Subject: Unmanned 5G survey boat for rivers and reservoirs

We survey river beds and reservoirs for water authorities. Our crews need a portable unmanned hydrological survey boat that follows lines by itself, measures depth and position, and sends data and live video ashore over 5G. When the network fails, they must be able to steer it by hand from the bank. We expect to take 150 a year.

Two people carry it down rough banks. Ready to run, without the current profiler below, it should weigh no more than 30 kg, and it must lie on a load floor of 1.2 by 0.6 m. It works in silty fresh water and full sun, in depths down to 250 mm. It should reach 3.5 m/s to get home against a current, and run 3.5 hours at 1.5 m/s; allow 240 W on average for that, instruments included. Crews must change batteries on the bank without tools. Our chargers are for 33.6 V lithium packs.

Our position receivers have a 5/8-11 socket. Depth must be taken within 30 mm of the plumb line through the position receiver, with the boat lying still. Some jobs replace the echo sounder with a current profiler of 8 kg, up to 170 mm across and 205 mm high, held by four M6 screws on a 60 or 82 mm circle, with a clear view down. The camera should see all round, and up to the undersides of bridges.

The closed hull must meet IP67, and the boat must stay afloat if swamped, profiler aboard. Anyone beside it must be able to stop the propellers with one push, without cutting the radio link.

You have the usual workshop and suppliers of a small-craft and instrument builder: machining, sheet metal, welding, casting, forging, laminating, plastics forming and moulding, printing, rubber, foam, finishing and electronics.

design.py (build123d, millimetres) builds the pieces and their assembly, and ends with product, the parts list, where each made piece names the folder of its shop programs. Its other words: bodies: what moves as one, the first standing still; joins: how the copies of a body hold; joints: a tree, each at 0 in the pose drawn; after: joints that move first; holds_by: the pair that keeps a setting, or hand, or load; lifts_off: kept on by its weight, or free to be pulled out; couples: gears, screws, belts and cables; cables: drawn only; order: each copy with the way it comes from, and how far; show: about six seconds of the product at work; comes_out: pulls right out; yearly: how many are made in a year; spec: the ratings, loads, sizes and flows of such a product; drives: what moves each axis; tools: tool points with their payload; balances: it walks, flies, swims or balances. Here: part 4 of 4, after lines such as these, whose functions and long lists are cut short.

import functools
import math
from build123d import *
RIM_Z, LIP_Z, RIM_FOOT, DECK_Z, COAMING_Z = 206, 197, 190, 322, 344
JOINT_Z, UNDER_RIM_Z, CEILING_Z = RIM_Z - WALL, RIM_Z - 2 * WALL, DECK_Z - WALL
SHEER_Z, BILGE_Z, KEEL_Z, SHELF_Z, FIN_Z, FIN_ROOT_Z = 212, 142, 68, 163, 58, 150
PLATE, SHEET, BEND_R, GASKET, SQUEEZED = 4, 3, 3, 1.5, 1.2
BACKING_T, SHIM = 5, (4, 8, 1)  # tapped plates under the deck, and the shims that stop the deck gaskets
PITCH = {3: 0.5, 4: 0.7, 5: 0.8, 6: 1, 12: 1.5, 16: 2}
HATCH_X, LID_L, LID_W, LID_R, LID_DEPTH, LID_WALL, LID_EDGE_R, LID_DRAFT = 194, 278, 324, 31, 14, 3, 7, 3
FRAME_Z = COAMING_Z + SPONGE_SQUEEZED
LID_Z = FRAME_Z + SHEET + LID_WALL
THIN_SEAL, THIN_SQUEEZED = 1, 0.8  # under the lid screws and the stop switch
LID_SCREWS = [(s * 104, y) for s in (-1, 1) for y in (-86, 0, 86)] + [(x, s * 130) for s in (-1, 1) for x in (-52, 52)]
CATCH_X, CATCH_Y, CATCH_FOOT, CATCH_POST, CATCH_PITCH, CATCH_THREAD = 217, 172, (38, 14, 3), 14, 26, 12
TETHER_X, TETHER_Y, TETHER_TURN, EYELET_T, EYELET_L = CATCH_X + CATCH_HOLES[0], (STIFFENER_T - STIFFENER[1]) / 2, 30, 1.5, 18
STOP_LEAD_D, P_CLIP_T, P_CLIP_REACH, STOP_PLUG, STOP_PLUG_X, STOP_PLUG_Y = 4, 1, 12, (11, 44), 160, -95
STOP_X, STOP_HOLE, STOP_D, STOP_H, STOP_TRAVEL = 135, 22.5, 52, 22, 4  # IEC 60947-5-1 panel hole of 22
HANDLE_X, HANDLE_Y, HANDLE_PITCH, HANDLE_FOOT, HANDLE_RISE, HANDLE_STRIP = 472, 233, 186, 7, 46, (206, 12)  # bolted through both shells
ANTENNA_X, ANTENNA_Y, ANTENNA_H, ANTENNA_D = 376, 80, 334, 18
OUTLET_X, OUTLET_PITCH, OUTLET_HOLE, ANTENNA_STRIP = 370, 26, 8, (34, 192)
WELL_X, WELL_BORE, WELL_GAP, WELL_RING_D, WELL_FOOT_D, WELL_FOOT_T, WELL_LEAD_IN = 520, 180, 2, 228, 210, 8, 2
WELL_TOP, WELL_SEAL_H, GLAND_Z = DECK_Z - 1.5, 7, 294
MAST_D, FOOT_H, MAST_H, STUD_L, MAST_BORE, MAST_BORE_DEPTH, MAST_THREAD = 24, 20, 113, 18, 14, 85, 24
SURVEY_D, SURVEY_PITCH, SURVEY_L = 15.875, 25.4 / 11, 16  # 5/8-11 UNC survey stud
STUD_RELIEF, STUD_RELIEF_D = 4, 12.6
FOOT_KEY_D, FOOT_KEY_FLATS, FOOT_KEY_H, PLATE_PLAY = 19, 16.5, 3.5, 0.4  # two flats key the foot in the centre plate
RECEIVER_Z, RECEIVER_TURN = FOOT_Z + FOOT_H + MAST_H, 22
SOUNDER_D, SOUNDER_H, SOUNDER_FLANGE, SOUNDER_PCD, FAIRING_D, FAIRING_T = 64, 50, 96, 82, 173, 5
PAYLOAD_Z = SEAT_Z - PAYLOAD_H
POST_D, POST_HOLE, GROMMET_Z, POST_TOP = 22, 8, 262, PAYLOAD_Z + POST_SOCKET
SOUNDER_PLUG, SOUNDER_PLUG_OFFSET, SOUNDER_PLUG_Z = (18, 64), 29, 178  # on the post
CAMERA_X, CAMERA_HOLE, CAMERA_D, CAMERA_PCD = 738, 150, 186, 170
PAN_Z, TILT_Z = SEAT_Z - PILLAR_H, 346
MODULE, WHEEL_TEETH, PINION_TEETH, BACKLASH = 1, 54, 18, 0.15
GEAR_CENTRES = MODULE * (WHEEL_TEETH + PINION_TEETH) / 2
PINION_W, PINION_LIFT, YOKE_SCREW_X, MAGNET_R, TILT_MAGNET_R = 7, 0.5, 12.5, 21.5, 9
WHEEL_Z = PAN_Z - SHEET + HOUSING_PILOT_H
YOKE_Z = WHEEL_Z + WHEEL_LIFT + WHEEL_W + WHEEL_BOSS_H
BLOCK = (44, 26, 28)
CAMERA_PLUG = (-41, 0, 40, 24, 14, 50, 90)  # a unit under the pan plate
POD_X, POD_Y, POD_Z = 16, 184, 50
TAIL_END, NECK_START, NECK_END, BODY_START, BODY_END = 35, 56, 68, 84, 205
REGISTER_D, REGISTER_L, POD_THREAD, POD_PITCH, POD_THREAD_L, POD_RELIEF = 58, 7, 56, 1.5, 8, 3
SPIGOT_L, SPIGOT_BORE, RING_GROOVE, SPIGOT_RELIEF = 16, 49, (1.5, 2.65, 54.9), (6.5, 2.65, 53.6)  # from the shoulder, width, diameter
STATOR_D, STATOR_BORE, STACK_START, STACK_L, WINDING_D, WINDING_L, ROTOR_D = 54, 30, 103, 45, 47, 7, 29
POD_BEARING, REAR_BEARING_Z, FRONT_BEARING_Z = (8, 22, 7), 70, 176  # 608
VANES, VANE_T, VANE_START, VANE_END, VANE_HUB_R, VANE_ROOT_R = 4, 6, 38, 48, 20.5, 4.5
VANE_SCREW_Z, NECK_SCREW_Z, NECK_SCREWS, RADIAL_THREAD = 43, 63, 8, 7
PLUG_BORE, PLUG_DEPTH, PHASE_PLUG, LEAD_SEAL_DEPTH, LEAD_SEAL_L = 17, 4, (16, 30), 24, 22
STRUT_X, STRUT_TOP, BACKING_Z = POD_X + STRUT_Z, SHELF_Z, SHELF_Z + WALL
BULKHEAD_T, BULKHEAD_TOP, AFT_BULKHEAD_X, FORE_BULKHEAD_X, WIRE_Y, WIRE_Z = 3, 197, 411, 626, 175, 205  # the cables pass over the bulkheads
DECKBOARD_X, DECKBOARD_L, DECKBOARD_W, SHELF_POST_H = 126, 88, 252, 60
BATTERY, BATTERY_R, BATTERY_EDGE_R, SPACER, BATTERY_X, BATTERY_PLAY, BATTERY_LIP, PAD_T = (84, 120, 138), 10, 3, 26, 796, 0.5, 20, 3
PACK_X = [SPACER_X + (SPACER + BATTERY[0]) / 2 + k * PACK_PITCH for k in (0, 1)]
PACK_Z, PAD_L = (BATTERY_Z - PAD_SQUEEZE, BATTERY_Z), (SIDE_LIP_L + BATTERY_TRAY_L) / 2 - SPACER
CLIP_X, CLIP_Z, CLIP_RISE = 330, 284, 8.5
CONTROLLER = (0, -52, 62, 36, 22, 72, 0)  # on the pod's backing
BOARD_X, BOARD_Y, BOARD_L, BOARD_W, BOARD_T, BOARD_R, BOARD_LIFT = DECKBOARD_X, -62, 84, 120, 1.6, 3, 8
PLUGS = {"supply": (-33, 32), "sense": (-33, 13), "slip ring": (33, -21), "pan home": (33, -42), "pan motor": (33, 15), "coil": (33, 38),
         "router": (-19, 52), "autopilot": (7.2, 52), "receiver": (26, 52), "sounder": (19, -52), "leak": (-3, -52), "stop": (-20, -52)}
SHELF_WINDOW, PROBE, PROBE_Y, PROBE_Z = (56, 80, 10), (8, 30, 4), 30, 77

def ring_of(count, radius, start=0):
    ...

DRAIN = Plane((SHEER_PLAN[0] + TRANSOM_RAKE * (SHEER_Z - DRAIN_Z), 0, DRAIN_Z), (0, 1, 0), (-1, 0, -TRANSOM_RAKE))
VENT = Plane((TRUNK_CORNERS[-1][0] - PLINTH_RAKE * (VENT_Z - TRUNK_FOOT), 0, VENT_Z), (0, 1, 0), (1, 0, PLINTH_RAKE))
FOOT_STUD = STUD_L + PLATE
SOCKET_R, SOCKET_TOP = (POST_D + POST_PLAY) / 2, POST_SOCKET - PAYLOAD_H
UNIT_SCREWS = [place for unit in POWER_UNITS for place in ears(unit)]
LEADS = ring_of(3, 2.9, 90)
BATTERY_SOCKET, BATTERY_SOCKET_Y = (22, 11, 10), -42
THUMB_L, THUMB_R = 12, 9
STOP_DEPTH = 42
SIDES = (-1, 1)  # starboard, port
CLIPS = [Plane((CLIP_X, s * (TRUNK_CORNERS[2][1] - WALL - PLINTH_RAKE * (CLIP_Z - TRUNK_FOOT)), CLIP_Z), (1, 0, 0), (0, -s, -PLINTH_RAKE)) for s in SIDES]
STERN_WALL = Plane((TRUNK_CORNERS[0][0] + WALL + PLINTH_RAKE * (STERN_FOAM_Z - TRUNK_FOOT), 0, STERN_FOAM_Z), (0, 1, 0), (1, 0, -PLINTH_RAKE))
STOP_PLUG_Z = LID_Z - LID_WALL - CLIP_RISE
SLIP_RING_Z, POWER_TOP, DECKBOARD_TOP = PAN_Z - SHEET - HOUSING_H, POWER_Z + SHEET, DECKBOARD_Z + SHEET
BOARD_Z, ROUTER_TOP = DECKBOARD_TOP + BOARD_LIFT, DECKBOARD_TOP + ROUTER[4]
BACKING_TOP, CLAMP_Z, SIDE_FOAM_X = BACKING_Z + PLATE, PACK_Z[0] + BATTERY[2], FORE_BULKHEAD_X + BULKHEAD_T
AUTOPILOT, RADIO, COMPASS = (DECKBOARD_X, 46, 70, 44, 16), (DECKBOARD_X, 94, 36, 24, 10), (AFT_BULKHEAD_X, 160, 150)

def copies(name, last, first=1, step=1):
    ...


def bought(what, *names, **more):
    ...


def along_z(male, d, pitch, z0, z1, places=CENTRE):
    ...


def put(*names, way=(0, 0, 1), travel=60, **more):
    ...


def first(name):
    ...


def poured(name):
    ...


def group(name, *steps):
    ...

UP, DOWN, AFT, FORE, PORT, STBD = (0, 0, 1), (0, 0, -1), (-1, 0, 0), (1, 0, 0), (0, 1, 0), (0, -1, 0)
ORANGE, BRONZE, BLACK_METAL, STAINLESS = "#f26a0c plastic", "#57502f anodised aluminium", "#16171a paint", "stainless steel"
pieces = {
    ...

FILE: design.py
    **bought("latching in-line plug and socket, 2 poles, keyed, 3 A", "Stop plug", finish="black plastic", material="PA6", grams=6),
    **bought("water probe with two electrodes", "Leak probe", finish="black plastic", grams=2),
    **bought("reversible brushless speed controller 36 V 60 A with a settable motor-current limit, potted on an aluminium base", "Speed controller", finish="#b02020 paint", grams=110),  # bedded in heat paste
    **bought("DC converter 18-36 V to 12 V 6 A, fused, potted", "Converter", finish="aluminium", grams=130),
    **bought("MIDI fuse 80 A 58 V in a holder with cover", "Main fuse", finish="black plastic", grams=45),
    **bought("blade fuse 7.5 A 58 V in a holder with cover", "Small fuse", finish="black plastic", grams=25),
    **bought("blade fuse 20 A 58 V in a holder with cover", "Charge fuse", finish="black plastic", grams=25),
    **bought("mini blade fuse 2 A 58 V in a holder with cover", "Precharge fuse", finish="black plastic", grams=12),
    **bought("XT60 socket with cap, 60 V 30 A", "Charging socket", finish="#d8b020 plastic", grams=12),
    **bought("battery isolator switch 48 V 100 A, terminals enclosed", "Main switch", finish="#b02020 plastic", grams=75),
    **bought("DC contactor 48 V 100 A, coil 12 V 3 W, with terminal cover", "Contactor", finish="black plastic", grams=125),
    **bought("single-pole terminal block 48 V 100 A, four M5 studs at 18 pitch, with cover", "Terminal block", finish="black plastic", grams=70),
    **bought("5G router and data computer, 12 V 10 W, four RS-232 ports, one external antenna port and built-in diversity antennas", "Router", finish="#3a3d42 paint", grams=300),
    **bought("autopilot with inertial sensors and three serial ports, 5 V 2 W", "Autopilot", finish="black plastic", grams=60),
    **bought("remote control receiver 2.4 GHz, 5 V, with antenna port", "Control receiver", finish="black plastic", grams=12),
    **bought("compass module, 5 V", "Compass", finish="black plastic", grams=10),
}
POD_THREADS = (POD_THREAD, POD_PITCH)
THREAD_START = SPIGOT_RELIEF[0] + SPIGOT_RELIEF[1]
for name, threads in {
    "Pod body": along_z(False, *POD_THREADS, BODY_START + REGISTER_L, BODY_START + REGISTER_L + POD_THREAD_L) + along_z(False, *POD_THREADS, BODY_END - REGISTER_L, BODY_END - REGISTER_L - POD_THREAD_L),
    "Pod tail": along_z(True, *POD_THREADS, BODY_START + THREAD_START, BODY_START + SPIGOT_L),
    "Pod nose": along_z(True, *POD_THREADS, BODY_END - THREAD_START, BODY_END - SPIGOT_L),
    "Mast foot": along_z(True, 16, 2, -FOOT_KEY_H - STUD_RELIEF, -FOOT_STUD) + along_z(True, 16, 2, FOOT_H + STUD_RELIEF, FOOT_H + STUD_L),
    "Mast": along_z(False, 16, 2, 0, MAST_THREAD) + along_z(True, SURVEY_D, SURVEY_PITCH, MAST_H + STUD_RELIEF, MAST_H + SURVEY_L),
    "Payload flange": along_z(False, 16, 2, 0, SOCKET_TOP),
    "Sounder post": along_z(False, 16, 2, 0, MAST_THREAD),
}.items():
    pieces[name]["threads"] = threads

SIDE_NAMES = ("starboard", "port")
PROPELLERS = ("Starboard propeller-1", "Port propeller-1")


def shaft_line(k):
    return [f"{n}-{k}" for n in ("Propeller shaft", "Rotor", "Rotor key", "Shaft circlip", "V-ring", "Drive pin", "Propeller washer", "Propeller nut", "Shaft bearing inner")] + [f"Shaft bearing inner-{k + 2}", PROPELLERS[k - 1]]


def pod_joins(k):
    return [[f"Stator-{k}", f"Pod body-{k}", "glue"], [f"Rotor-{k}", f"Propeller shaft-{k}", "glue"], [f"Lead seal-{k}", f"Strut-{k}", "press"],
            [f"Phase plug-{k}", f"Strut-{k}", "glue"], [f"Pod backing-{k}", "Hull-1", "glue"], [f"Seal shield-{k}", f"Pod tail-{k}", "glue"], [f"V-ring-{k}", f"Propeller shaft-{k}", "press"],
            *[[f"Shaft bearing inner-{n}", f"Propeller shaft-{k}", "press"] for n in (k, k + 2)], *[[f"{seal}-{k}", f"Pod tail-{k}", "press"] for seal in ("Inner lip seal", "Lip seal")]]


def radial_steps(name, k, count, start):
    return [put(f"{name}-{(k - 1) * count + n + 1}", way=(0, y, z), travel=20) for n, (y, z) in enumerate(ring_of(count, 1, start))]


def pod_steps(k):
    """A guide sleeve, pushed through the front bearing's seat over the shaft's end, keeps the rotor off the stator while the tail goes in."""
    one = lambda name, n=k: f"{name}-{n}"
    bearing = lambda n: (one("Shaft bearing inner", n), one("Shaft bearing outer", n))
    return [
        group(f"shaft {k}", first(one("Propeller shaft")), put(*bearing(k), way=AFT, travel=90), put(one("Shaft circlip"), way=AFT, travel=80)),
        group(f"tail {k}", first(one("Pod tail")), put(one("Pod O-ring"), way=FORE, travel=20), put(f"@shaft {k}", way=FORE, travel=110), put(one("Bore circlip"), way=FORE, travel=120),
              *[put(one(name), way=AFT) for name in ("Inner lip seal", "Lip seal", "Seal shield", "V-ring")], put(one("Rotor key"), travel=10), put(one("Rotor"), way=FORE, travel=90)),
        group(f"nose {k}", first(one("Pod nose")), put(one("Pod O-ring", k + 2), way=AFT, travel=20)),
        group(f"pod {k}", first(one("Pod body")), put(one("Stator"), way=AFT, travel=80), put(f"@tail {k}", way=AFT, travel=110),
              put(*bearing(k + 2), way=FORE, travel=35), put(one("Wave washer"), way=FORE, travel=30), put(one("Bore circlip", k + 2), way=FORE, travel=30), put(f"@nose {k}", way=FORE, travel=25),
              put(one("Lead O-ring"), *copies("Foot O-ring", 2 * k, 2 * k - 1), travel=10), put(one("Strut"), travel=10), put(*copies("Strut screw", 2 * k, 2 * k - 1), travel=90),
              put(one("Lead seal")), put(one("Phase plug"), travel=25), put(one("Test port washer"), way=DOWN, travel=15), put(one("Test port screw"), way=DOWN, travel=20),
              put(one("Vane hub"), way=AFT, travel=75), *radial_steps("Hub screw", k, NECK_SCREWS, 180 / NECK_SCREWS),
              put(one("Drive pin"), travel=20), put(PROPELLERS[k - 1], way=AFT, travel=40), put(one("Propeller washer"), way=AFT, travel=15), put(one("Propeller nut"), way=AFT, travel=15),
              put(one("Duct"), way=AFT), *radial_steps("Duct screw", k, VANES, 45), put(one("Strut O-ring"), travel=25)),
        put(*copies("Backing O-ring", 4 * k, 4 * k - 3)), put(one("Pod backing")), put(f"@pod {k}", way=DOWN), put(*copies("Pod screw", 4 * k, 4 * k - 3), way=DOWN, travel=32),
        put(one("Speed controller")), put(*copies("Controller screw", 2 * k, 2 * k - 1)),
    ]


def lead(d, finish, *points, body="hull"):
    """A cable through points; a point that starts with a name lies on that body."""
    bodies = [p[0] if isinstance(p[0], str) else body for p in points]
    places = [Vector(*p[-3:]) for p in points]
    runs = [b - a for a, b in zip(places, places[1:])]
    ways = [way.normalized() for way in (runs[0], *[a / a.length**2 + b / b.length**2 for a, b in zip(runs, runs[1:])], runs[-1])]
    return {"d": d, "finish": finish, "through": [[b, [round(v, 1) for v in p], [round(v, 3) for v in w]] for b, p, w in zip(bodies, places, ways)]}


# Rails
#   33.6 V, 80 A   two packs in parallel (6 mm2 leads) > main fuse > main switch > contactor (10 mm2) > two speed controllers (60 A each, 30 A at the motor's peak);
#                  all return through the terminal block. The packs are charged in place: socket under the hatch > charge fuse (20 A) > main fuse
#   precharge      small fuse > "sense" > MOSFET and 22 ohm on the control board > precharge fuse (2 A) > the contactor's load side. The board closes the contactor
#                  only within 2 V of the packs (0.2 s, under 60 A), and reports a weld if the load side stays up after it opens
#   12 V, 6 A      small fuse, ahead of the contactor > converter > control board (4 A, slow) > a quick fuse in clips for each of router (2 A, draws 0.9), receiver (0.75 A, 0.3),
#                  well (1 A, 0.3), camera with its steppers (1 A, 0.6) and stop loop with the coil (0.5 A, 0.25)
#   5 V, 1 A       regulator on the control board, behind a diode and 1360 uF that carry it for 20 ms while a fuse blows > its controller, autopilot (which feeds compass
#                  and control receiver), and through 150 ohm the home switches
# Drivers and inputs
#   pod motors     a speed controller each, three 4 mm2 phase leads through the phase plug and down the strut; sensorless; throttle lead from the autopilot,
#                  which ramps it. The throttle sets the current, up to 1 N m (19 A), which gives a little over 4 m/s. Below 1 m/s the autopilot allows 0.7 N m,
#                  so that a boat held still doesn't rear, and backs off beyond 10 degrees of pitch; under way, beyond 15
#   pan motor      four low-side MOSFETs, plug "pan motor"; its home switch on "pan home"; like all the camera's leads, by way of the camera plug
#   tilt motor     four low-side MOSFETs, plug "slip ring", which also carries its home switch and the camera's 12 V; the camera's Ethernet goes to the router
#   contactor      MOSFET on plug "coil", in series with the stop button on plug "stop": pressing it drops the contactor and the precharge, and so cuts both drives;
#                  by a wire of its own to the autopilot's safety input it also stops the throttle signals, which halts the motors behind a welded contact
#   sensors        the receiver's position goes to autopilot and router, the well's plug has 12 V and a line to the router for sounder and profiler each;
#                  the voltage on both sides of the contactor on "sense"; a water probe in each open bay on "leak"; compass on the autopilot
#   commands       starboard antenna > router > plug "router" > plug "autopilot" (missions, telemetry); port antenna > control receiver > autopilot (steering by hand);
#                  the autopilot's third port orders camera and contactor from the board's controller
RED, BLACK, GREY = "red rubber", "black rubber", "grey rubber"
BOARD_TOP, STUD_Z = BOARD_Z + BOARD_T, POWER_TOP + 12
ROTOR_TOP, PIN_TIP, CONTROLLER_Z = SLIP_RING_Z + 9, DECK_Z - 18, BACKING_TOP + 11
CAMERA_PLUG_X, CAMERA_PLUG_END, CAMERA_PLUG_Z = CAMERA_X + CAMERA_PLUG[0], CAMERA_PLUG[2] / 2, PAN_Z - SHEET - 10
P_CLIP_Z = CEILING_Z - BACKING_T - EYELET_T - (STOP_LEAD_D + P_CLIP_T) / 2


def plug(name, dx=0, dy=0):
    """The last two points of a lead that comes down into a plug of the board."""
    x, y = BOARD_X + PLUGS[name][0] + dx, BOARD_Y + PLUGS[name][1] + dy
    return [(x, y, BOARD_TOP + 10), (x, y, BOARD_TOP)]


def beside(points, left, up=0):
    """The same way, for a neighbour in the bundle."""
    ways = [(Vector(*b[:2]) - Vector(*a[:2])).normalized() for a, b in zip([points[0], *points], [*points[1:], points[-1]])]
    return [(x - left * way.Y, y + left * way.X, z + up) for (x, y, z), way in zip(points, ways)]


def over_bulkheads(side):
    return [(x, side * WIRE_Y, WIRE_Z) for x in (SIDE_FOAM_X, FORE_BULKHEAD_X - 20, AFT_BULKHEAD_X + 20, AFT_BULKHEAD_X)]


def through_clip(side, dz):
    x, y, z = CLIPS[side > 0].offset(CLIP_RISE).origin
    return [(x + dx, y, z + dz) for dx in (10, -10)]


def pack_lead(k, pole):
    """From pack k along the starboard side, to the main fuse (pole 1) or the terminal block (pole -1)."""
    x, top = PACK_X[k] + 3 * pole, PACK_Z[k] + BATTERY[2] + BATTERY_SOCKET[2]
    start = [(x, BATTERY_SOCKET_Y, top), (x, BATTERY_SOCKET_Y - 6, top + 16), (x, BATTERY_SOCKET_Y - 34, top + 26)]
    way = [(790, -120, 252) if k else (748, -122, 245), (700, -160, 234), (664, -171, 232)]
    run = beside([*way, *over_bulkheads(-1), (300, -162, 200), (262, -146, 191)], 2.5 * pole, 6 * k)
    end = [(232 - 10 * k, -112, 169), (232 - 10 * k, -89, 160)] if pole > 0 else [(222, -102, 180 + 5 * k), (180, -72 + 14 * k, 172), (141, -69 + 18 * k, 156)]
    return lead(4.5, RED if pole > 0 else BLACK, *start, *run, *end)


def phase_leads(side, k):
    """From the controller to the plug, with slack to draw the plug out below the hull; and from the plug to the winding."""
    x, y, lane = STRUT_X + LEADS[k][0], side * POD_Y + LEADS[k][1], STRUT_X + 2 * LEADS[k][0]
    plug_z = STRUT_TOP - PLUG_DEPTH
    arch = [(lane, side * 144, BACKING_TOP + CONTROLLER[4]), (lane, side * 139, 226), (lane, side * 159, 248), (lane, side * 180, 226)]
    return [lead(3.4, BLACK, *arch, (x, y, 198), (x, y, plug_z + PHASE_PLUG[1])), lead(3.4, BLACK, (x, y, plug_z), (x, y, POD_Z + WINDING_D / 2 - 0.5))]


def camera_lead(d, colour, lane, *end):
    """From the camera plug along the port side, with slack to lift the camera out and unplug it."""
    start = [(CAMERA_PLUG_X, CAMERA_PLUG_END + dy, CAMERA_PLUG_Z) for dy in (0, 12)]
    loop = [(722, 66, 272), (772, 74, 256), (795, 102, 244), (768, 130, 237), (700, 154, 234), (664, 170, 230)]
    return lead(d, colour, *beside([*start, *loop, *over_bulkheads(1), (300, 162, 212), (255, 148, 218)], lane), *end)


def to_camera_plug(dx):
    return [(CAMERA_PLUG_X + dx, -CAMERA_PLUG_END - 14, CAMERA_PLUG_Z - 1), (CAMERA_PLUG_X + dx, -CAMERA_PLUG_END, CAMERA_PLUG_Z)]


def up_the_spindle(dx, dy):
    return [(CAMERA_X + dx, dy, ROTOR_TOP), (CAMERA_X + dx, dy, YOKE_Z - 8), (CAMERA_X + dx, dy, YOKE_Z - 1)]


def shock_cord(side):
    ends = [(73, 6, 218), (73, 17, 213), (69, 24, 194), (46, 24, 168)]
    run = [(-x, y, z) for x, y, z in ends] + [(-15, 24, 160), (30, 24, 172), (62, 24, 193), *ends[1::-1]]
    return lead(4, BLACK, *[(HANDLE_X + x, side * (HANDLE_Y + y), z) for x, y, z in run])


def lanyard(side):
    run = [(-2, 4.6, 351), (-4, 10, 350.5), (-8, 19, 340), (-10, 26, 318), (-7, 28, 301), (2, 28, 297), (9, 27, 312), (12, 17, 326), (13, 4, 326.5)]
    return lead(1.5, STAINLESS, *[(CATCH_X + x, side * (CATCH_Y + y), z) for x, y, z in run])


cables = [
    # battery to the drives
    *[pack_lead(k, pole) for k in (0, 1) for pole in (1, -1)],
    lead(6, RED, (226, -47, STUD_Z), (226, -20, STUD_Z)),
    lead(6, RED, (226, 16, STUD_Z), (226, 44, STUD_Z)),
    lead(4.5, RED, (220, 80, 166), (210, 95, 174), (192, 114, CONTROLLER_Z)),
    lead(4.5, RED, (208, 72, 168), (184, 60, 174), (173, 20, 182), (174, -70, 184), (186, -114, CONTROLLER_Z)),
    lead(4.5, BLACK, (128, -4, 158), (130, 14, 170), (140, 60, 180), (146, 114, CONTROLLER_Z)),
    lead(4.5, BLACK, (128, -80, 158), (135, -98, 172), (146, -114, CONTROLLER_Z)),
    *[cable for side in SIDES for k in range(3) for cable in phase_leads(side, k)],
    lead(2.5, GREY, (91, 52, 238), (78, 58, 234), (73, 100, 200), (100, 138, 184), (137, 142, CONTROLLER_Z)),
    lead(2.5, GREY, (91, 36, 238), (76, 32, 232), (70, -4, 200), (68, -84, 186), (100, -136, 183), (137, -142, CONTROLLER_Z)),
    # charging
    lead(3.5, RED, (214, -53, STUD_Z), (199, -59, STUD_Z)),
    lead(3.5, RED, (188, -24, STUD_Z), (188, 5, STUD_Z)),
    lead(3.5, BLACK, (141, -15, STUD_Z), (162, -4, STUD_Z), (180, 12, STUD_Z)),
    # 12 V and the stop circuit
    lead(2.5, RED, (208, 51, STUD_Z), (199, 51, STUD_Z)),
    lead(2.5, RED, (177, 78, STUD_Z), (158, 72, STUD_Z), (150, 53, STUD_Z)),
    lead(2.5, BLACK, (137, -4, STUD_Z), (140, 11, STUD_Z)),
    *[lead(2.5, colour, (99, 20 + dy, 156), (80, 14 + dy, 164), (73, -14 + dy, 196), (71, -27 + dy, 224), (81, -30 + dy, 235), (90, -30 + dy, 231), *plug("supply", 0, dy)) for colour, dy in ((RED, 1.5), (BLACK, -1.5))],
    lead(2, RED, (177, 74, 156), (158, 60, 170), (140, 20, 186), (110, -28, 184), (76, -45, 196), (71, -49, 222), (82, -49, 235), *plug("sense")),
    lead(2, RED, (244, 52, STUD_Z), (252, 42, STUD_Z), (254, 15, STUD_Z)),
    lead(2, RED, (254, -15, STUD_Z), (252, -30, 160), (232, -36, 184), (180, -38, 193), (110, -38, 190), (76, -52, 196), (71, -53, 222), (82, -52, 235), *plug("sense", 0, -3)),
    *[lead(2, colour, (208, 52 + dy, 168), (197, 42 + dy, 174), (182, 10 + dy, 196), (181, -15 + dy, 222), (170, -22 + dy, 235), *plug("coil", 0, dy)) for colour, dy in ((RED, 1.3), (BLACK, -1.3))],
    lead(STOP_LEAD_D, BLACK, (STOP_X, 0, LID_Z + THIN_SQUEEZED - STOP_DEPTH), (STOP_X, -4, 299), (133, -28, 294), (130, -70, 326), (144, -93, STOP_PLUG_Z - 1), (STOP_PLUG_X, STOP_PLUG_Y, STOP_PLUG_Z), body="lid"),
    lead(STOP_LEAD_D, BLACK, ("lid", STOP_PLUG_X + STOP_PLUG[1], STOP_PLUG_Y, STOP_PLUG_Z), ("lid", 222, -93, 338), (255, -60, 322), (275, 10, 308), (245, 55, 300), (210, 20, 296), (222, -60, 294), (228, -120, 292), (208, -155, 302),
         *[(TETHER_X + dx, P_CLIP_REACH - CATCH_Y, P_CLIP_Z) for dx in (12, 6, -6, -12)], (150, -155, 302), (120, -135, 282), (107, -116, 250), *plug("stop")),
    # computers and radios
    lead(3, GREY, (108, 18, 227), (108, 11, 231), (108, 0, 233), *plug("router")),
    lead(3, GREY, (133, 24, 240), (133, 10, 241), (133, -5, 235), *plug("autopilot")),
    lead(2.5, GREY, (DECKBOARD_X, 82, 235), (DECKBOARD_X, 68, 236)),
    lead(3, GREY, (COMPASS[0] - 8, *COMPASS[1:]), (380, 156, 160), (300, 150, 190), (262, 142, 202), (205, 92, 226), (175, 62, 238), (161, 56, 238)),
    lead(3, BLACK, (ANTENNA_X, ANTENNA_Y, PIN_TIP), (375, 84, 292), (372, 104, 286), (362, 152, 286), *through_clip(1, 2.4), (262, 160, 272), (200, 118, 250), (166, 97, 238), (144, 94, 236)),
    lead(3, BLACK, (ANTENNA_X, -ANTENNA_Y, PIN_TIP), (375, -84, 292), (372, -104, 286), (362, -152, 286), *through_clip(-1, 2.4), (250, -162, 276), (150, -150, 270), (86, -112, 262), (78, 0, 252), (73, 66, 222), (77, 80, 217), (86, 84, 216)),
    # receiver and sounder; the loop in the well lets the centre plate lift out, and its plug fits the profiler too
    lead(4.5, BLACK, (516.4, -28.4, RECEIVER_Z - 24), (514, -26, 418), (505, -19, 385), (491, -24, 352), (462, -36, 334), (425, -26, 331), (397, -6, 336), (OUTLET_X + 9, 0, 337)),
    lead(4, BLACK, (OUTLET_X, 0, DECK_Z), (OUTLET_X, 0, 308), (368, 6, 296), (363, 24, 290), (362, 100, 281), (358, 152, 281), *through_clip(1, -2), (250, 146, 282), (180, 112, 266), (150, 20, 258), (145, -6, 240), *plug("receiver")),
    lead(4, BLACK, (WELL_X, 0, KEEL_Z + SOUNDER_H + STUD_L), (WELL_X + 3.5, 0, 208), (WELL_X + 4, 0, 236), (WELL_X + 3, 0, GROMMET_Z - 13), (WELL_X - 8, 0, GROMMET_Z), (505, 0, GROMMET_Z),
         (494, 0, GROMMET_Z - 7), (WELL_X - SOUNDER_PLUG_OFFSET, 0, SOUNDER_PLUG_Z + SOUNDER_PLUG[1])),
    lead(4, BLACK, (WELL_X - SOUNDER_PLUG_OFFSET, 0, SOUNDER_PLUG_Z), (490, -2, 152), (478, -24, 130), (464, -42, 164), (458, -22, 268), (442, 0, GLAND_Z), (424, 0, GLAND_Z), (398, 0, GLAND_Z), (390, 0, GLAND_Z),
         (370, -26, 289), (362, -100, 281), (358, -152, 281), *through_clip(-1, -2), (250, -146, 284), (175, -128, 258), (150, -116, 240), *plug("sounder")),
    # leak probes
    lead(2, GREY, (AFT_BULKHEAD_X - PROBE[2], PROBE_Y, PROBE_Z), (380, 30, 82), (285, 30, 98), (268, 30, 106), (266, 30, 140), (256, 30, 180), (200, 20, 212), (160, -30, 250), (130, -96, 242), *plug("leak", -2)),
    lead(2, GREY, (SIDE_FOAM_X + 2, 41, PROBE_Z + PROBE[0] / 2), (632, 42, 120), (632, 44, 200), (632, 45, 218), (638, 62, 233), (654, 130, 232), (650, 160, 228), *beside(over_bulkheads(1), 12, -3),
         (300, 150, 206), (255, 139, 212), (185, 80, 246), (150, -30, 256), (130, -96, 246), *plug("leak", 2)),
    # camera, to the slip ring
    camera_lead(4.5, GREY, -5.5, (205, 108, 219), (166, 96, 216)),
    camera_lead(4.5, BLACK, -0.7, (200, 105, 240), (178, 40, 250), (176, -40, 252), (164, -76, 243), *plug("slip ring")),
    camera_lead(3.5, GREY, 3.6, (204, 102, 240), (183, 40, 248), (180, -14, 247), (164, -42, 239), *plug("pan motor")),
    camera_lead(1.5, GREY, 6.4, (207, 100, 240), (186, 40, 250), (182, -60, 250), (165, -98, 238), *plug("pan home")),
    lead(3.5, BLACK, (CAMERA_X, 0, SLIP_RING_Z - 26), (735, -1, 240), (712, -4, 237), (686, -24, 246), (690, -48, 268), *to_camera_plug(0)),
    lead(3.5, GREY, (CAMERA_X + 56, -6, 285), (793, -22, 280), (770, -50, 266), (722, -58, 272), *to_camera_plug(7)),
    lead(1.5, GREY, (CAMERA_X, MAGNET_R + 1.5, PAN_Z + 0.9), (CAMERA_X, 38, PAN_Z + 1.6), (CAMERA_X, 45, PAN_Z - 4), (734, 44, 280), (700, 20, 270), (684, -30, 270), (686, -42, 277), *to_camera_plug(-7)),
    # camera, from the slip ring
    lead(2.5, BLACK, *up_the_spindle(-1.5, -0.4), (729, 0, 316), (712, 0, 317), (699, 0, 330), ("tilt", 706, 0, 344), ("tilt", CAMERA_X - BLOCK[0] / 2, 0, TILT_Z), body="pan"),
    *[lead(1.6, colour, *up_the_spindle(0.8 - dz, 1.5 + dz / 2), (746, 3, 316 + dz), (760, 9, 317 + dz), (766, 23, 321 + dz), (758, 33, 327 + dz), (CAMERA_X + 6, 32, 328 + dz), body="pan") for colour, dz in ((RED, 0.9), (GREY, -0.9))],
    lead(1.5, GREY, *up_the_spindle(1.2, -1.5), (746, -3, 315.5), (760, -9, 316), (765, -22, 322), (754, -28, 333), (CAMERA_X + 2, -24.4, TILT_Z - TILT_MAGNET_R), body="pan"),

    # cords
    *[cord(side) for cord in (shock_cord, lanyard) for side in SIDES],
    lead(1.5, STAINLESS, (194.6, -163, 311.3), (206, -154, 311), (225, -110, 308), (255, -84, 305), (285, -100, 312), (272, -124, 329), ("lid", 215, TETHER_Y, 335), ("lid", TETHER_X + EYELET_L, TETHER_Y, 335)),  # the lid's tether
]

product = {
    "name": "5G hydrological survey boat",
    "yearly": 150,
    "pieces": pieces,
    "bodies": {
        "hull": ["Hull-1"],
        **{f"{side} shaft": shaft_line(k) for k, side in enumerate(SIDE_NAMES, 1)},
        "pan": ["Pan wheel-1", "Pan circlip-1", "Pan magnet-1", "Slip ring rotor-1", *copies("Pan bearing inner", 2), "Yoke-1", *copies("Yoke screw", 2), "Tilt motor-1", *copies("Tilt motor screw", 2), "Tilt bush-1", "Tilt home switch-1"],
        "pinion": ["Pan pinion-1", "Pan motor shaft-1"],
        "tilt": ["Camera cradle-1", "Camera-1", *copies("Camera screw", 2), "Tilt motor shaft-1", "Tilt pin-1", "Tilt magnet-1"],
        "lid": ["Hatch lid-1", "Lid frame-1", "Lid stiffener-1", "Hatch gasket-1", *copies("Lid screw", len(LID_SCREWS)), *copies("Lid washer", len(LID_SCREWS)), "Stop switch-1", "Stop seal-1", "Stop nut-1",
                "Cable clip-3", "Stop plug-1", "Tether eye-2", "Tether screw-1"],
        "button": ["Stop button-1"],
        **{f"{side} catch": [f"Thumb screw-{k}"] for k, side in enumerate(SIDE_NAMES, 1)},
    },
    # Glue is methacrylate between ASA and ABS and under bow plate, battery clamp and drain blocks, elastic MS polymer where other metal meets plastic,
    # retaining compound between metals, foam tape under autopilot, control receiver, compass and clips, and a bead of silicone on the slip ring's rotor
    "joins": [
        *[[name, "Hull-1", "glue"] for name in ("Deck-1", "Aft bulkhead-1", "Fore bulkhead-1", "Well foot-1", "Well tube-1", "Poured foam-1", "Bow plate-1", "Eye sleeve-1")],
        *[[name, "Hull-1", "glue"] for name in (*copies("Stringer", 2), *copies("Bearer", 2), *copies("Drain block", 2), *copies("Handle strip", 2))],
        *[[name, "Deck-1", "glue"] for name in ("Stern foam-1", "Well ring-1", "Well seal-2", "Camera ring-1", "Antenna strip-1", *copies("Catch strip", 2), *copies("Cable clip", 2), "Camera gasket-1", "Well gasket-1")],
        ["Well seal-1", "Well foot-1", "glue"], *[[seal, "Well tube-1", "glue"] for seal in copies("Well seal", 2)],
        *[[name, "Deck-1", "glue"] for name in (*copies("Handle", 2), *copies("Catch post", 2), *copies("Antenna socket", 2), "Deck connector-1")],  # screwed down on a bed of sealant
        *[[foam, wall, "glue"] for foam in copies("Upper foam", 2) for wall in ("Aft bulkhead-1", "Fore bulkhead-1", "Poured foam-1")],
        *[[foam, "Fore bulkhead-1", "glue"] for foam in copies("Side foam", 2)], *[["Aft foam-1", name, "glue"] for name in (*copies("Stringer", 2), "Aft bulkhead-1")],
        ["Leak probe-1", "Aft bulkhead-1", "glue"], ["Leak probe-2", "Fore bulkhead-1", "glue"],
        *[[f"Insert-{k}", f"{'Stringer' if k < 5 else 'Bearer'}-{2 - k % 2}", "press"] for k in range(1, 9)],  # knurled, and melted in
        ["Gland boss-1", "Well tube-1", "glue"], ["Post grommet-1", "Sounder post-1", "press"], ["Sounder plug-1", "Sounder post-1", "clamp"],
        *pod_joins(1), *pod_joins(2),
        *[[f"Antenna rod-{k}", f"Antenna {end}-{k}", "glue"] for k in (1, 2) for end in ("ferrule", "cap")],
        ["Lid frame-1", "Hatch lid-1", "glue"], ["Lid stiffener-1", "Lid frame-1", "glue"], ["Hatch gasket-1", "Lid frame-1", "glue"], ["Battery pad-1", "Battery tray-1", "glue"],
        ["Battery spacer-1", "Battery clamp-1", "glue"], *[[f"Pack cushion-{k}", f"Battery-{k}", "glue"] for k in (1, 2)], *[[nut, "Battery tray-1", "press"] for nut in copies("Tray nut", 2)],
        *[[nut, "Camera ring-1", "press"] for nut in copies("Closed nut", 4)], ["Cable clip-3", "Hatch lid-1", "glue"], ["Stop plug-1", "Cable clip-3", "clamp"],
        ["Autopilot-1", "Router-1", "glue"], ["Control receiver-1", "Router-1", "glue"], ["Compass-1", "Aft bulkhead-1", "glue"],
        ["Dome window-1", "Camera flange-1", "glue"], ["Pan home switch-1", "Pan plate-1", "glue"], ["Tilt home switch-1", "Yoke-1", "glue"],
        ["Pan magnet-1", "Pan wheel-1", "glue"], ["Tilt magnet-1", "Camera cradle-1", "glue"], ["Slip ring rotor-1", "Pan wheel-1", "glue"],
        ["Pan bearing inner-1", "Pan wheel-1", "press"], ["Pan bearing outer-2", "Pan housing-1", "press"],
        ["Pan pinion-1", "Pan motor shaft-1", "glue"], ["Tilt motor shaft-1", "Camera cradle-1", "glue"], ["Tilt pin-1", "Camera cradle-1", "glue"], ["Tilt bush-1", "Yoke-1", "press"],
    ],
    "joints": [
        *[{"name": f"{side} propeller", "type": "hinge", "on": "hull", "moves": f"{side} shaft", "at": [POD_X + REAR_BEARING_Z, s * POD_Y, POD_Z], "axis": [1, 0, 0]} for s, side in zip(SIDES, SIDE_NAMES)],
        {"name": "camera pan", "type": "hinge", "on": "hull", "moves": "pan", "at": [CAMERA_X, 0, WHEEL_Z], "axis": [0, 0, 1]},
        {"name": "pan pinion", "type": "hinge", "on": "hull", "moves": "pinion", "at": [CAMERA_X + GEAR_CENTRES, 0, PAN_Z], "axis": [0, 0, 1]},
        {"name": "camera tilt", "type": "hinge", "on": "pan", "moves": "tilt", "at": [CAMERA_X, 0, TILT_Z], "axis": [0, -1, 0], "range": [0, 92]},
        *[{"name": f"{side} catch", "type": "screw", "on": "hull", "moves": f"{side} catch", "at": [CATCH_X, s * CATCH_Y, FRAME_Z], "axis": [0, 0, 1], "pitch": PITCH[5], "range": [0, 360 * THUMB_L / PITCH[5]], "comes_out": True} for s, side in zip(SIDES, SIDE_NAMES)],
        {"name": "hatch", "type": "slide", "on": "hull", "moves": "lid", "at": [HATCH_X, 0, LID_Z], "axis": [0, 0, 1], "range": [0, 60], "lifts_off": True, "comes_out": True,
         "after": {f"{side} catch": 360 * THUMB_L / PITCH[5] for side in SIDE_NAMES}},  # the thumb screws keep it on; then it lifts away on its tether
        {"name": "stop", "type": "slide", "on": "lid", "moves": "button", "at": [STOP_X, 0, LID_Z], "axis": [0, 0, -1], "range": [0, STOP_TRAVEL], "holds_by": ["Stop button-1", "Stop switch-1"]},
    ],
    "couples": [{"follows": "pan pinion", "drive": "camera pan", "ratio": -WHEEL_TEETH / PINION_TEETH, "between": ["Pan pinion-1", "Pan wheel-1"]}],
    "drives": [
        *[{"joint": f"{side} propeller", "by": [f"Stator-{k}", f"Rotor-{k}"], "rated": 1.2, "peak": 1.6, "speed": 5300 * 6} for k, side in enumerate(SIDE_NAMES, 1)],
        {"joint": "camera pan", "by": ["Pan motor-1", "Pan motor shaft-1"], "rated": 0.07, "peak": 0.08, "speed": 50},
        {"joint": "camera tilt", "by": ["Tilt motor-1", "Tilt motor shaft-1"], "rated": 0.025, "peak": 0.03, "speed": 50},
    ],
    "tools": [{"on": "Payload flange-1", "at": [WELL_X, 0, PAYLOAD_Z], "payload_kg": 8}],
    "balances": True,  # afloat; ashore it lies on its ducts and keel
    "cables": cables,
    "order": [
        first("Hull-1"), put("Well foot-1", travel=160), put("Aft bulkhead-1", "Fore bulkhead-1", travel=160), put(*copies("Leak probe", 2), travel=140),
        group("well", first("Well tube-1"), put("Gland boss-1", way=AFT, travel=10), put("Sealing washer-3", way=AFT, travel=10), put("Well gland-1", way=AFT, travel=15)), put("@well", travel=160),
        poured("Well seal-1"), poured("Poured foam-1"), put("Compass-1", travel=70),
        *[step for name, last in (("Stringer", 4), ("Bearer", 8)) for k in (1, 2)
          for step in (group(f"{name.lower()} {k}", first(f"{name}-{k}"), put(*copies("Insert", last, last - 4 + k, 2), travel=50)), put(f"@{name.lower()} {k}", travel=160))],
        {"put": ["Drain block-1"], "path": [list(DRAIN.z_dir * -12), [0, 0, 80]]}, put("Sealing washer-1", way=DRAIN.z_dir, travel=50), put("Drain plug-1", way=DRAIN.z_dir, travel=60),
        put("Drain block-2", travel=160), put("Sealing washer-4", way=DOWN, travel=20), put("Drain plug-2", way=DOWN, travel=30),
        *pod_steps(1), *pod_steps(2),
        group("battery tray", first("Battery tray-1"), put(*copies("Tray nut", 2), way=DOWN, travel=10)), put("@battery tray", travel=130),
        put("Power tray-1", travel=120), put(*copies("Tray screw", 4), *copies("Bearer screw", 4), travel=120), put("Battery pad-1", travel=120),
        put("Converter-1", "Main fuse-1", "Small fuse-1", "Charge fuse-1", "Precharge fuse-1", "Charging socket-1", "Main switch-1", "Contactor-1", "Terminal block-1", travel=80), put(*copies("Unit screw", len(UNIT_SCREWS)), travel=80),
        put(*copies("Shelf post", 4), travel=80), put("Electronics shelf-1"), put(*copies("Shelf screw", 4)), put(*copies("Board post", 6), "Router-1"), put(*copies("Router screw", 2)),
        put("Control board-1", "Autopilot-1", "Control receiver-1"), put(*copies("Board screw", 6)), put("Aft foam-1", *copies("Side foam", 2), travel=140), put(*copies("Upper foam", 2), travel=140),
        group("camera ring", first("Camera ring-1"), put(*copies("Closed nut", 4), way=DOWN, travel=10)),
        group("deck", first("Deck-1"), put("Well ring-1", "Antenna strip-1", *copies("Catch strip", 2), way=DOWN, travel=140), put("@camera ring", way=DOWN, travel=140),
              *[put(f"Cable clip-{k}", way=plane.z_dir, travel=20) for k, plane in enumerate(CLIPS, 1)], {"put": ["Stern foam-1"], "path": [list(STERN_WALL.z_dir * 12), [0, 0, -130]]},
              put("Sealing washer-2", way=VENT.z_dir, travel=30), put("Breather vent-1", way=VENT.z_dir, travel=30), {"put": ["Fitting nut-1"], "path": [list(VENT.z_dir * -12), [0, 0, -120]]},
              put(*copies("Catch post", 2), *copies("Antenna socket", 2), "Deck connector-1", travel=150),
              put(*copies("Catch screw", 4), "Strip screw-1", "Tether bolt-1", *copies("Socket screw", 8), *copies("Connector screw", 2), travel=160),
              *[put(name, way=DOWN, travel=130) for name in ("Tether eye-1", "Stop lead clip-1", "Tether nut-1")]),
        put("@deck", travel=150), poured("Well seal-2"),
        put(*copies("Handle strip", 2), "Bow plate-1", way=DOWN, travel=20), put(*copies("Handle", 2), "Eye sleeve-1", travel=20), put(*copies("Handle washer", 4), travel=20), put(*copies("Handle screw", 4), travel=30),
        put("Bow eye-1", travel=30), put("Eye washer-1", way=DOWN, travel=14), put("Eye nut-1", way=DOWN, travel=12),
        group("cradle", first("Camera cradle-1"), put("Tilt magnet-1", way=STBD, travel=10), put("Camera-1", travel=35), put(*copies("Camera screw", 2), way=DOWN, travel=15)),
        group("spindle", first("Pan wheel-1"), put("Pan magnet-1", way=DOWN, travel=30), put("Pan bearing inner-1", "Pan bearing outer-1", way=DOWN, travel=30), put("Yoke-1", travel=10), put(*copies("Yoke screw", 2)),
              put("Tilt bush-1", way=PORT, travel=8), put("Tilt home switch-1", way=STBD, travel=10), put("@cradle", travel=40), put("Tilt pin-1", way=STBD, travel=15),
              put("Tilt motor-1", "Tilt motor shaft-1", way=PORT, travel=15), put(*copies("Tilt motor screw", 2), way=PORT, travel=30)),
        group("gimbal", first("Pan plate-1"), put("Pan housing-1", way=DOWN, travel=10), put(*copies("Housing screw, thread lock", 3), "Pan home switch-1", travel=15),
              put("Pan motor-1", "Pan motor shaft-1", way=DOWN, travel=35), put(*copies("Pan motor screw", 2), way=DOWN, travel=30), put("Pan pinion-1", travel=15), put("@spindle", travel=35),
              put("Pan bearing inner-2", "Pan bearing outer-2", way=DOWN, travel=20), put("Pan circlip-1", way=DOWN, travel=15),
              put("Slip ring-1", "Slip ring rotor-1", way=DOWN, travel=15), put(*copies("Slip ring screw", 3), way=DOWN, travel=35),
              put("Camera plug-1", way=DOWN), put(*copies("Camera plug screw", 2), way=DOWN)),
        group("camera", first("Camera flange-1"), put("Dome window-1", way=DOWN, travel=70), put(*copies("Camera pillar", 3), way=DOWN, travel=15), put("@gimbal", way=DOWN, travel=80), put(*copies("Pillar screw", 3), way=DOWN)),
        *[group(f"pack {k}", first(f"Battery-{k}"), put(f"Pack cushion-{k}", way=FORE, travel=10)) for k in (1, 2)],
        *[{"put": [f"@pack {k}"], "path": [[CAMERA_X - PACK_X[k - 1], 0, 0], [0, 0, 250]]} for k in (2, 1)],
        group("battery clamp", first("Battery clamp-1"), put("Battery spacer-1", way=DOWN, travel=10)), put("@battery clamp", travel=250), put(*copies("Knob screw", 2), travel=250),
        put("Camera gasket-1", "Well gasket-1", travel=30), put(*copies("Gasket stop", 8), travel=10), put("@camera", travel=110), put(*copies("Flange screw", 4), travel=80),
        group("sounder", first("Sounder-1"), put("Sounder fairing-1", way=DOWN, travel=15), put(*copies("Fairing screw", 4), way=DOWN, travel=25), put("Sounder post-1", travel=25), put("Sounder plug-1", travel=120),
              put("Post grommet-1", way=AFT, travel=10), put("Payload flange-1", travel=35), put("Post screw-1", way=PORT, travel=110), put("Centre plate-1", travel=10), put("Mast foot-1", travel=30)),
        put("@sounder", travel=300), put(*copies("Plate screw", 4)), put("Mast-1", travel=25),
        put("Receiver base-1", "Receiver panel-1", "Receiver bumper-1", "Receiver radome-1", "Receiver plug-1", "Receiver port-1", travel=45),
        *[put(f"Antenna ferrule-{k}", f"Antenna rod-{k}", f"Antenna cap-{k}", travel=20) for k in (1, 2)],
        group("hatch", first("Hatch lid-1"), put("Lid frame-1", way=DOWN, travel=20), put("Lid stiffener-1", way=DOWN, travel=20), put(*copies("Lid washer", len(LID_SCREWS)), "Stop seal-1", travel=10), put(*copies("Lid screw", len(LID_SCREWS)), travel=15),
              put("Hatch gasket-1", way=DOWN, travel=20), put("Stop switch-1", "Stop button-1", travel=50), put("Stop nut-1", way=DOWN, travel=50),
              put("Cable clip-3", "Tether eye-2", way=DOWN, travel=50), {"put": ["Stop plug-1"], "path": [[20, 0, 0], [0, 0, -50]]}, put("Tether screw-1", way=DOWN, travel=50)),
        put("@hatch"), put(*copies("Thumb screw", 2), travel=20),
    ],
    "show": [
        {"move": {"starboard propeller": 1080, "port propeller": -1080}, "seconds": 1.5, "steady": True},
        {"move": {"starboard propeller": 2160, "port propeller": -2160, "camera pan": -120, "camera tilt": 55}, "seconds": 1.5},
        {"move": {"starboard propeller": 3240, "port propeller": -1440, "camera pan": 90, "camera tilt": 20}, "seconds": 2},
        {"move": {"starboard propeller": 3960, "port propeller": -2160, "camera pan": 0, "camera tilt": 0}, "seconds": 1},
    ],
    "spec": {"grams": 23000, "size": [1050, 504, 656], "volts": 33.6, "watts": 240, "run_hours": 3.5, "ip": 67, "use": "boat, outdoor, wet",
             # Thrust and torque of a pod with no current limit, the laden boat lifted by one handle, the same pull on the bow line, and the payload at 3 g
             "loads": [{"on": PROPELLERS[0], "newtons": 175, "way": list(FORE)}, {"joint": "starboard propeller", "newton_metres": 1.6},
                       {"on": "Handle-1", "newtons": 330, "way": list(UP)}, {"on": "Bow eye-1", "newtons": 330, "way": list(FORE)},
                       {"on": "Payload flange-1", "newtons": 240, "way": list(DOWN)}]},
}
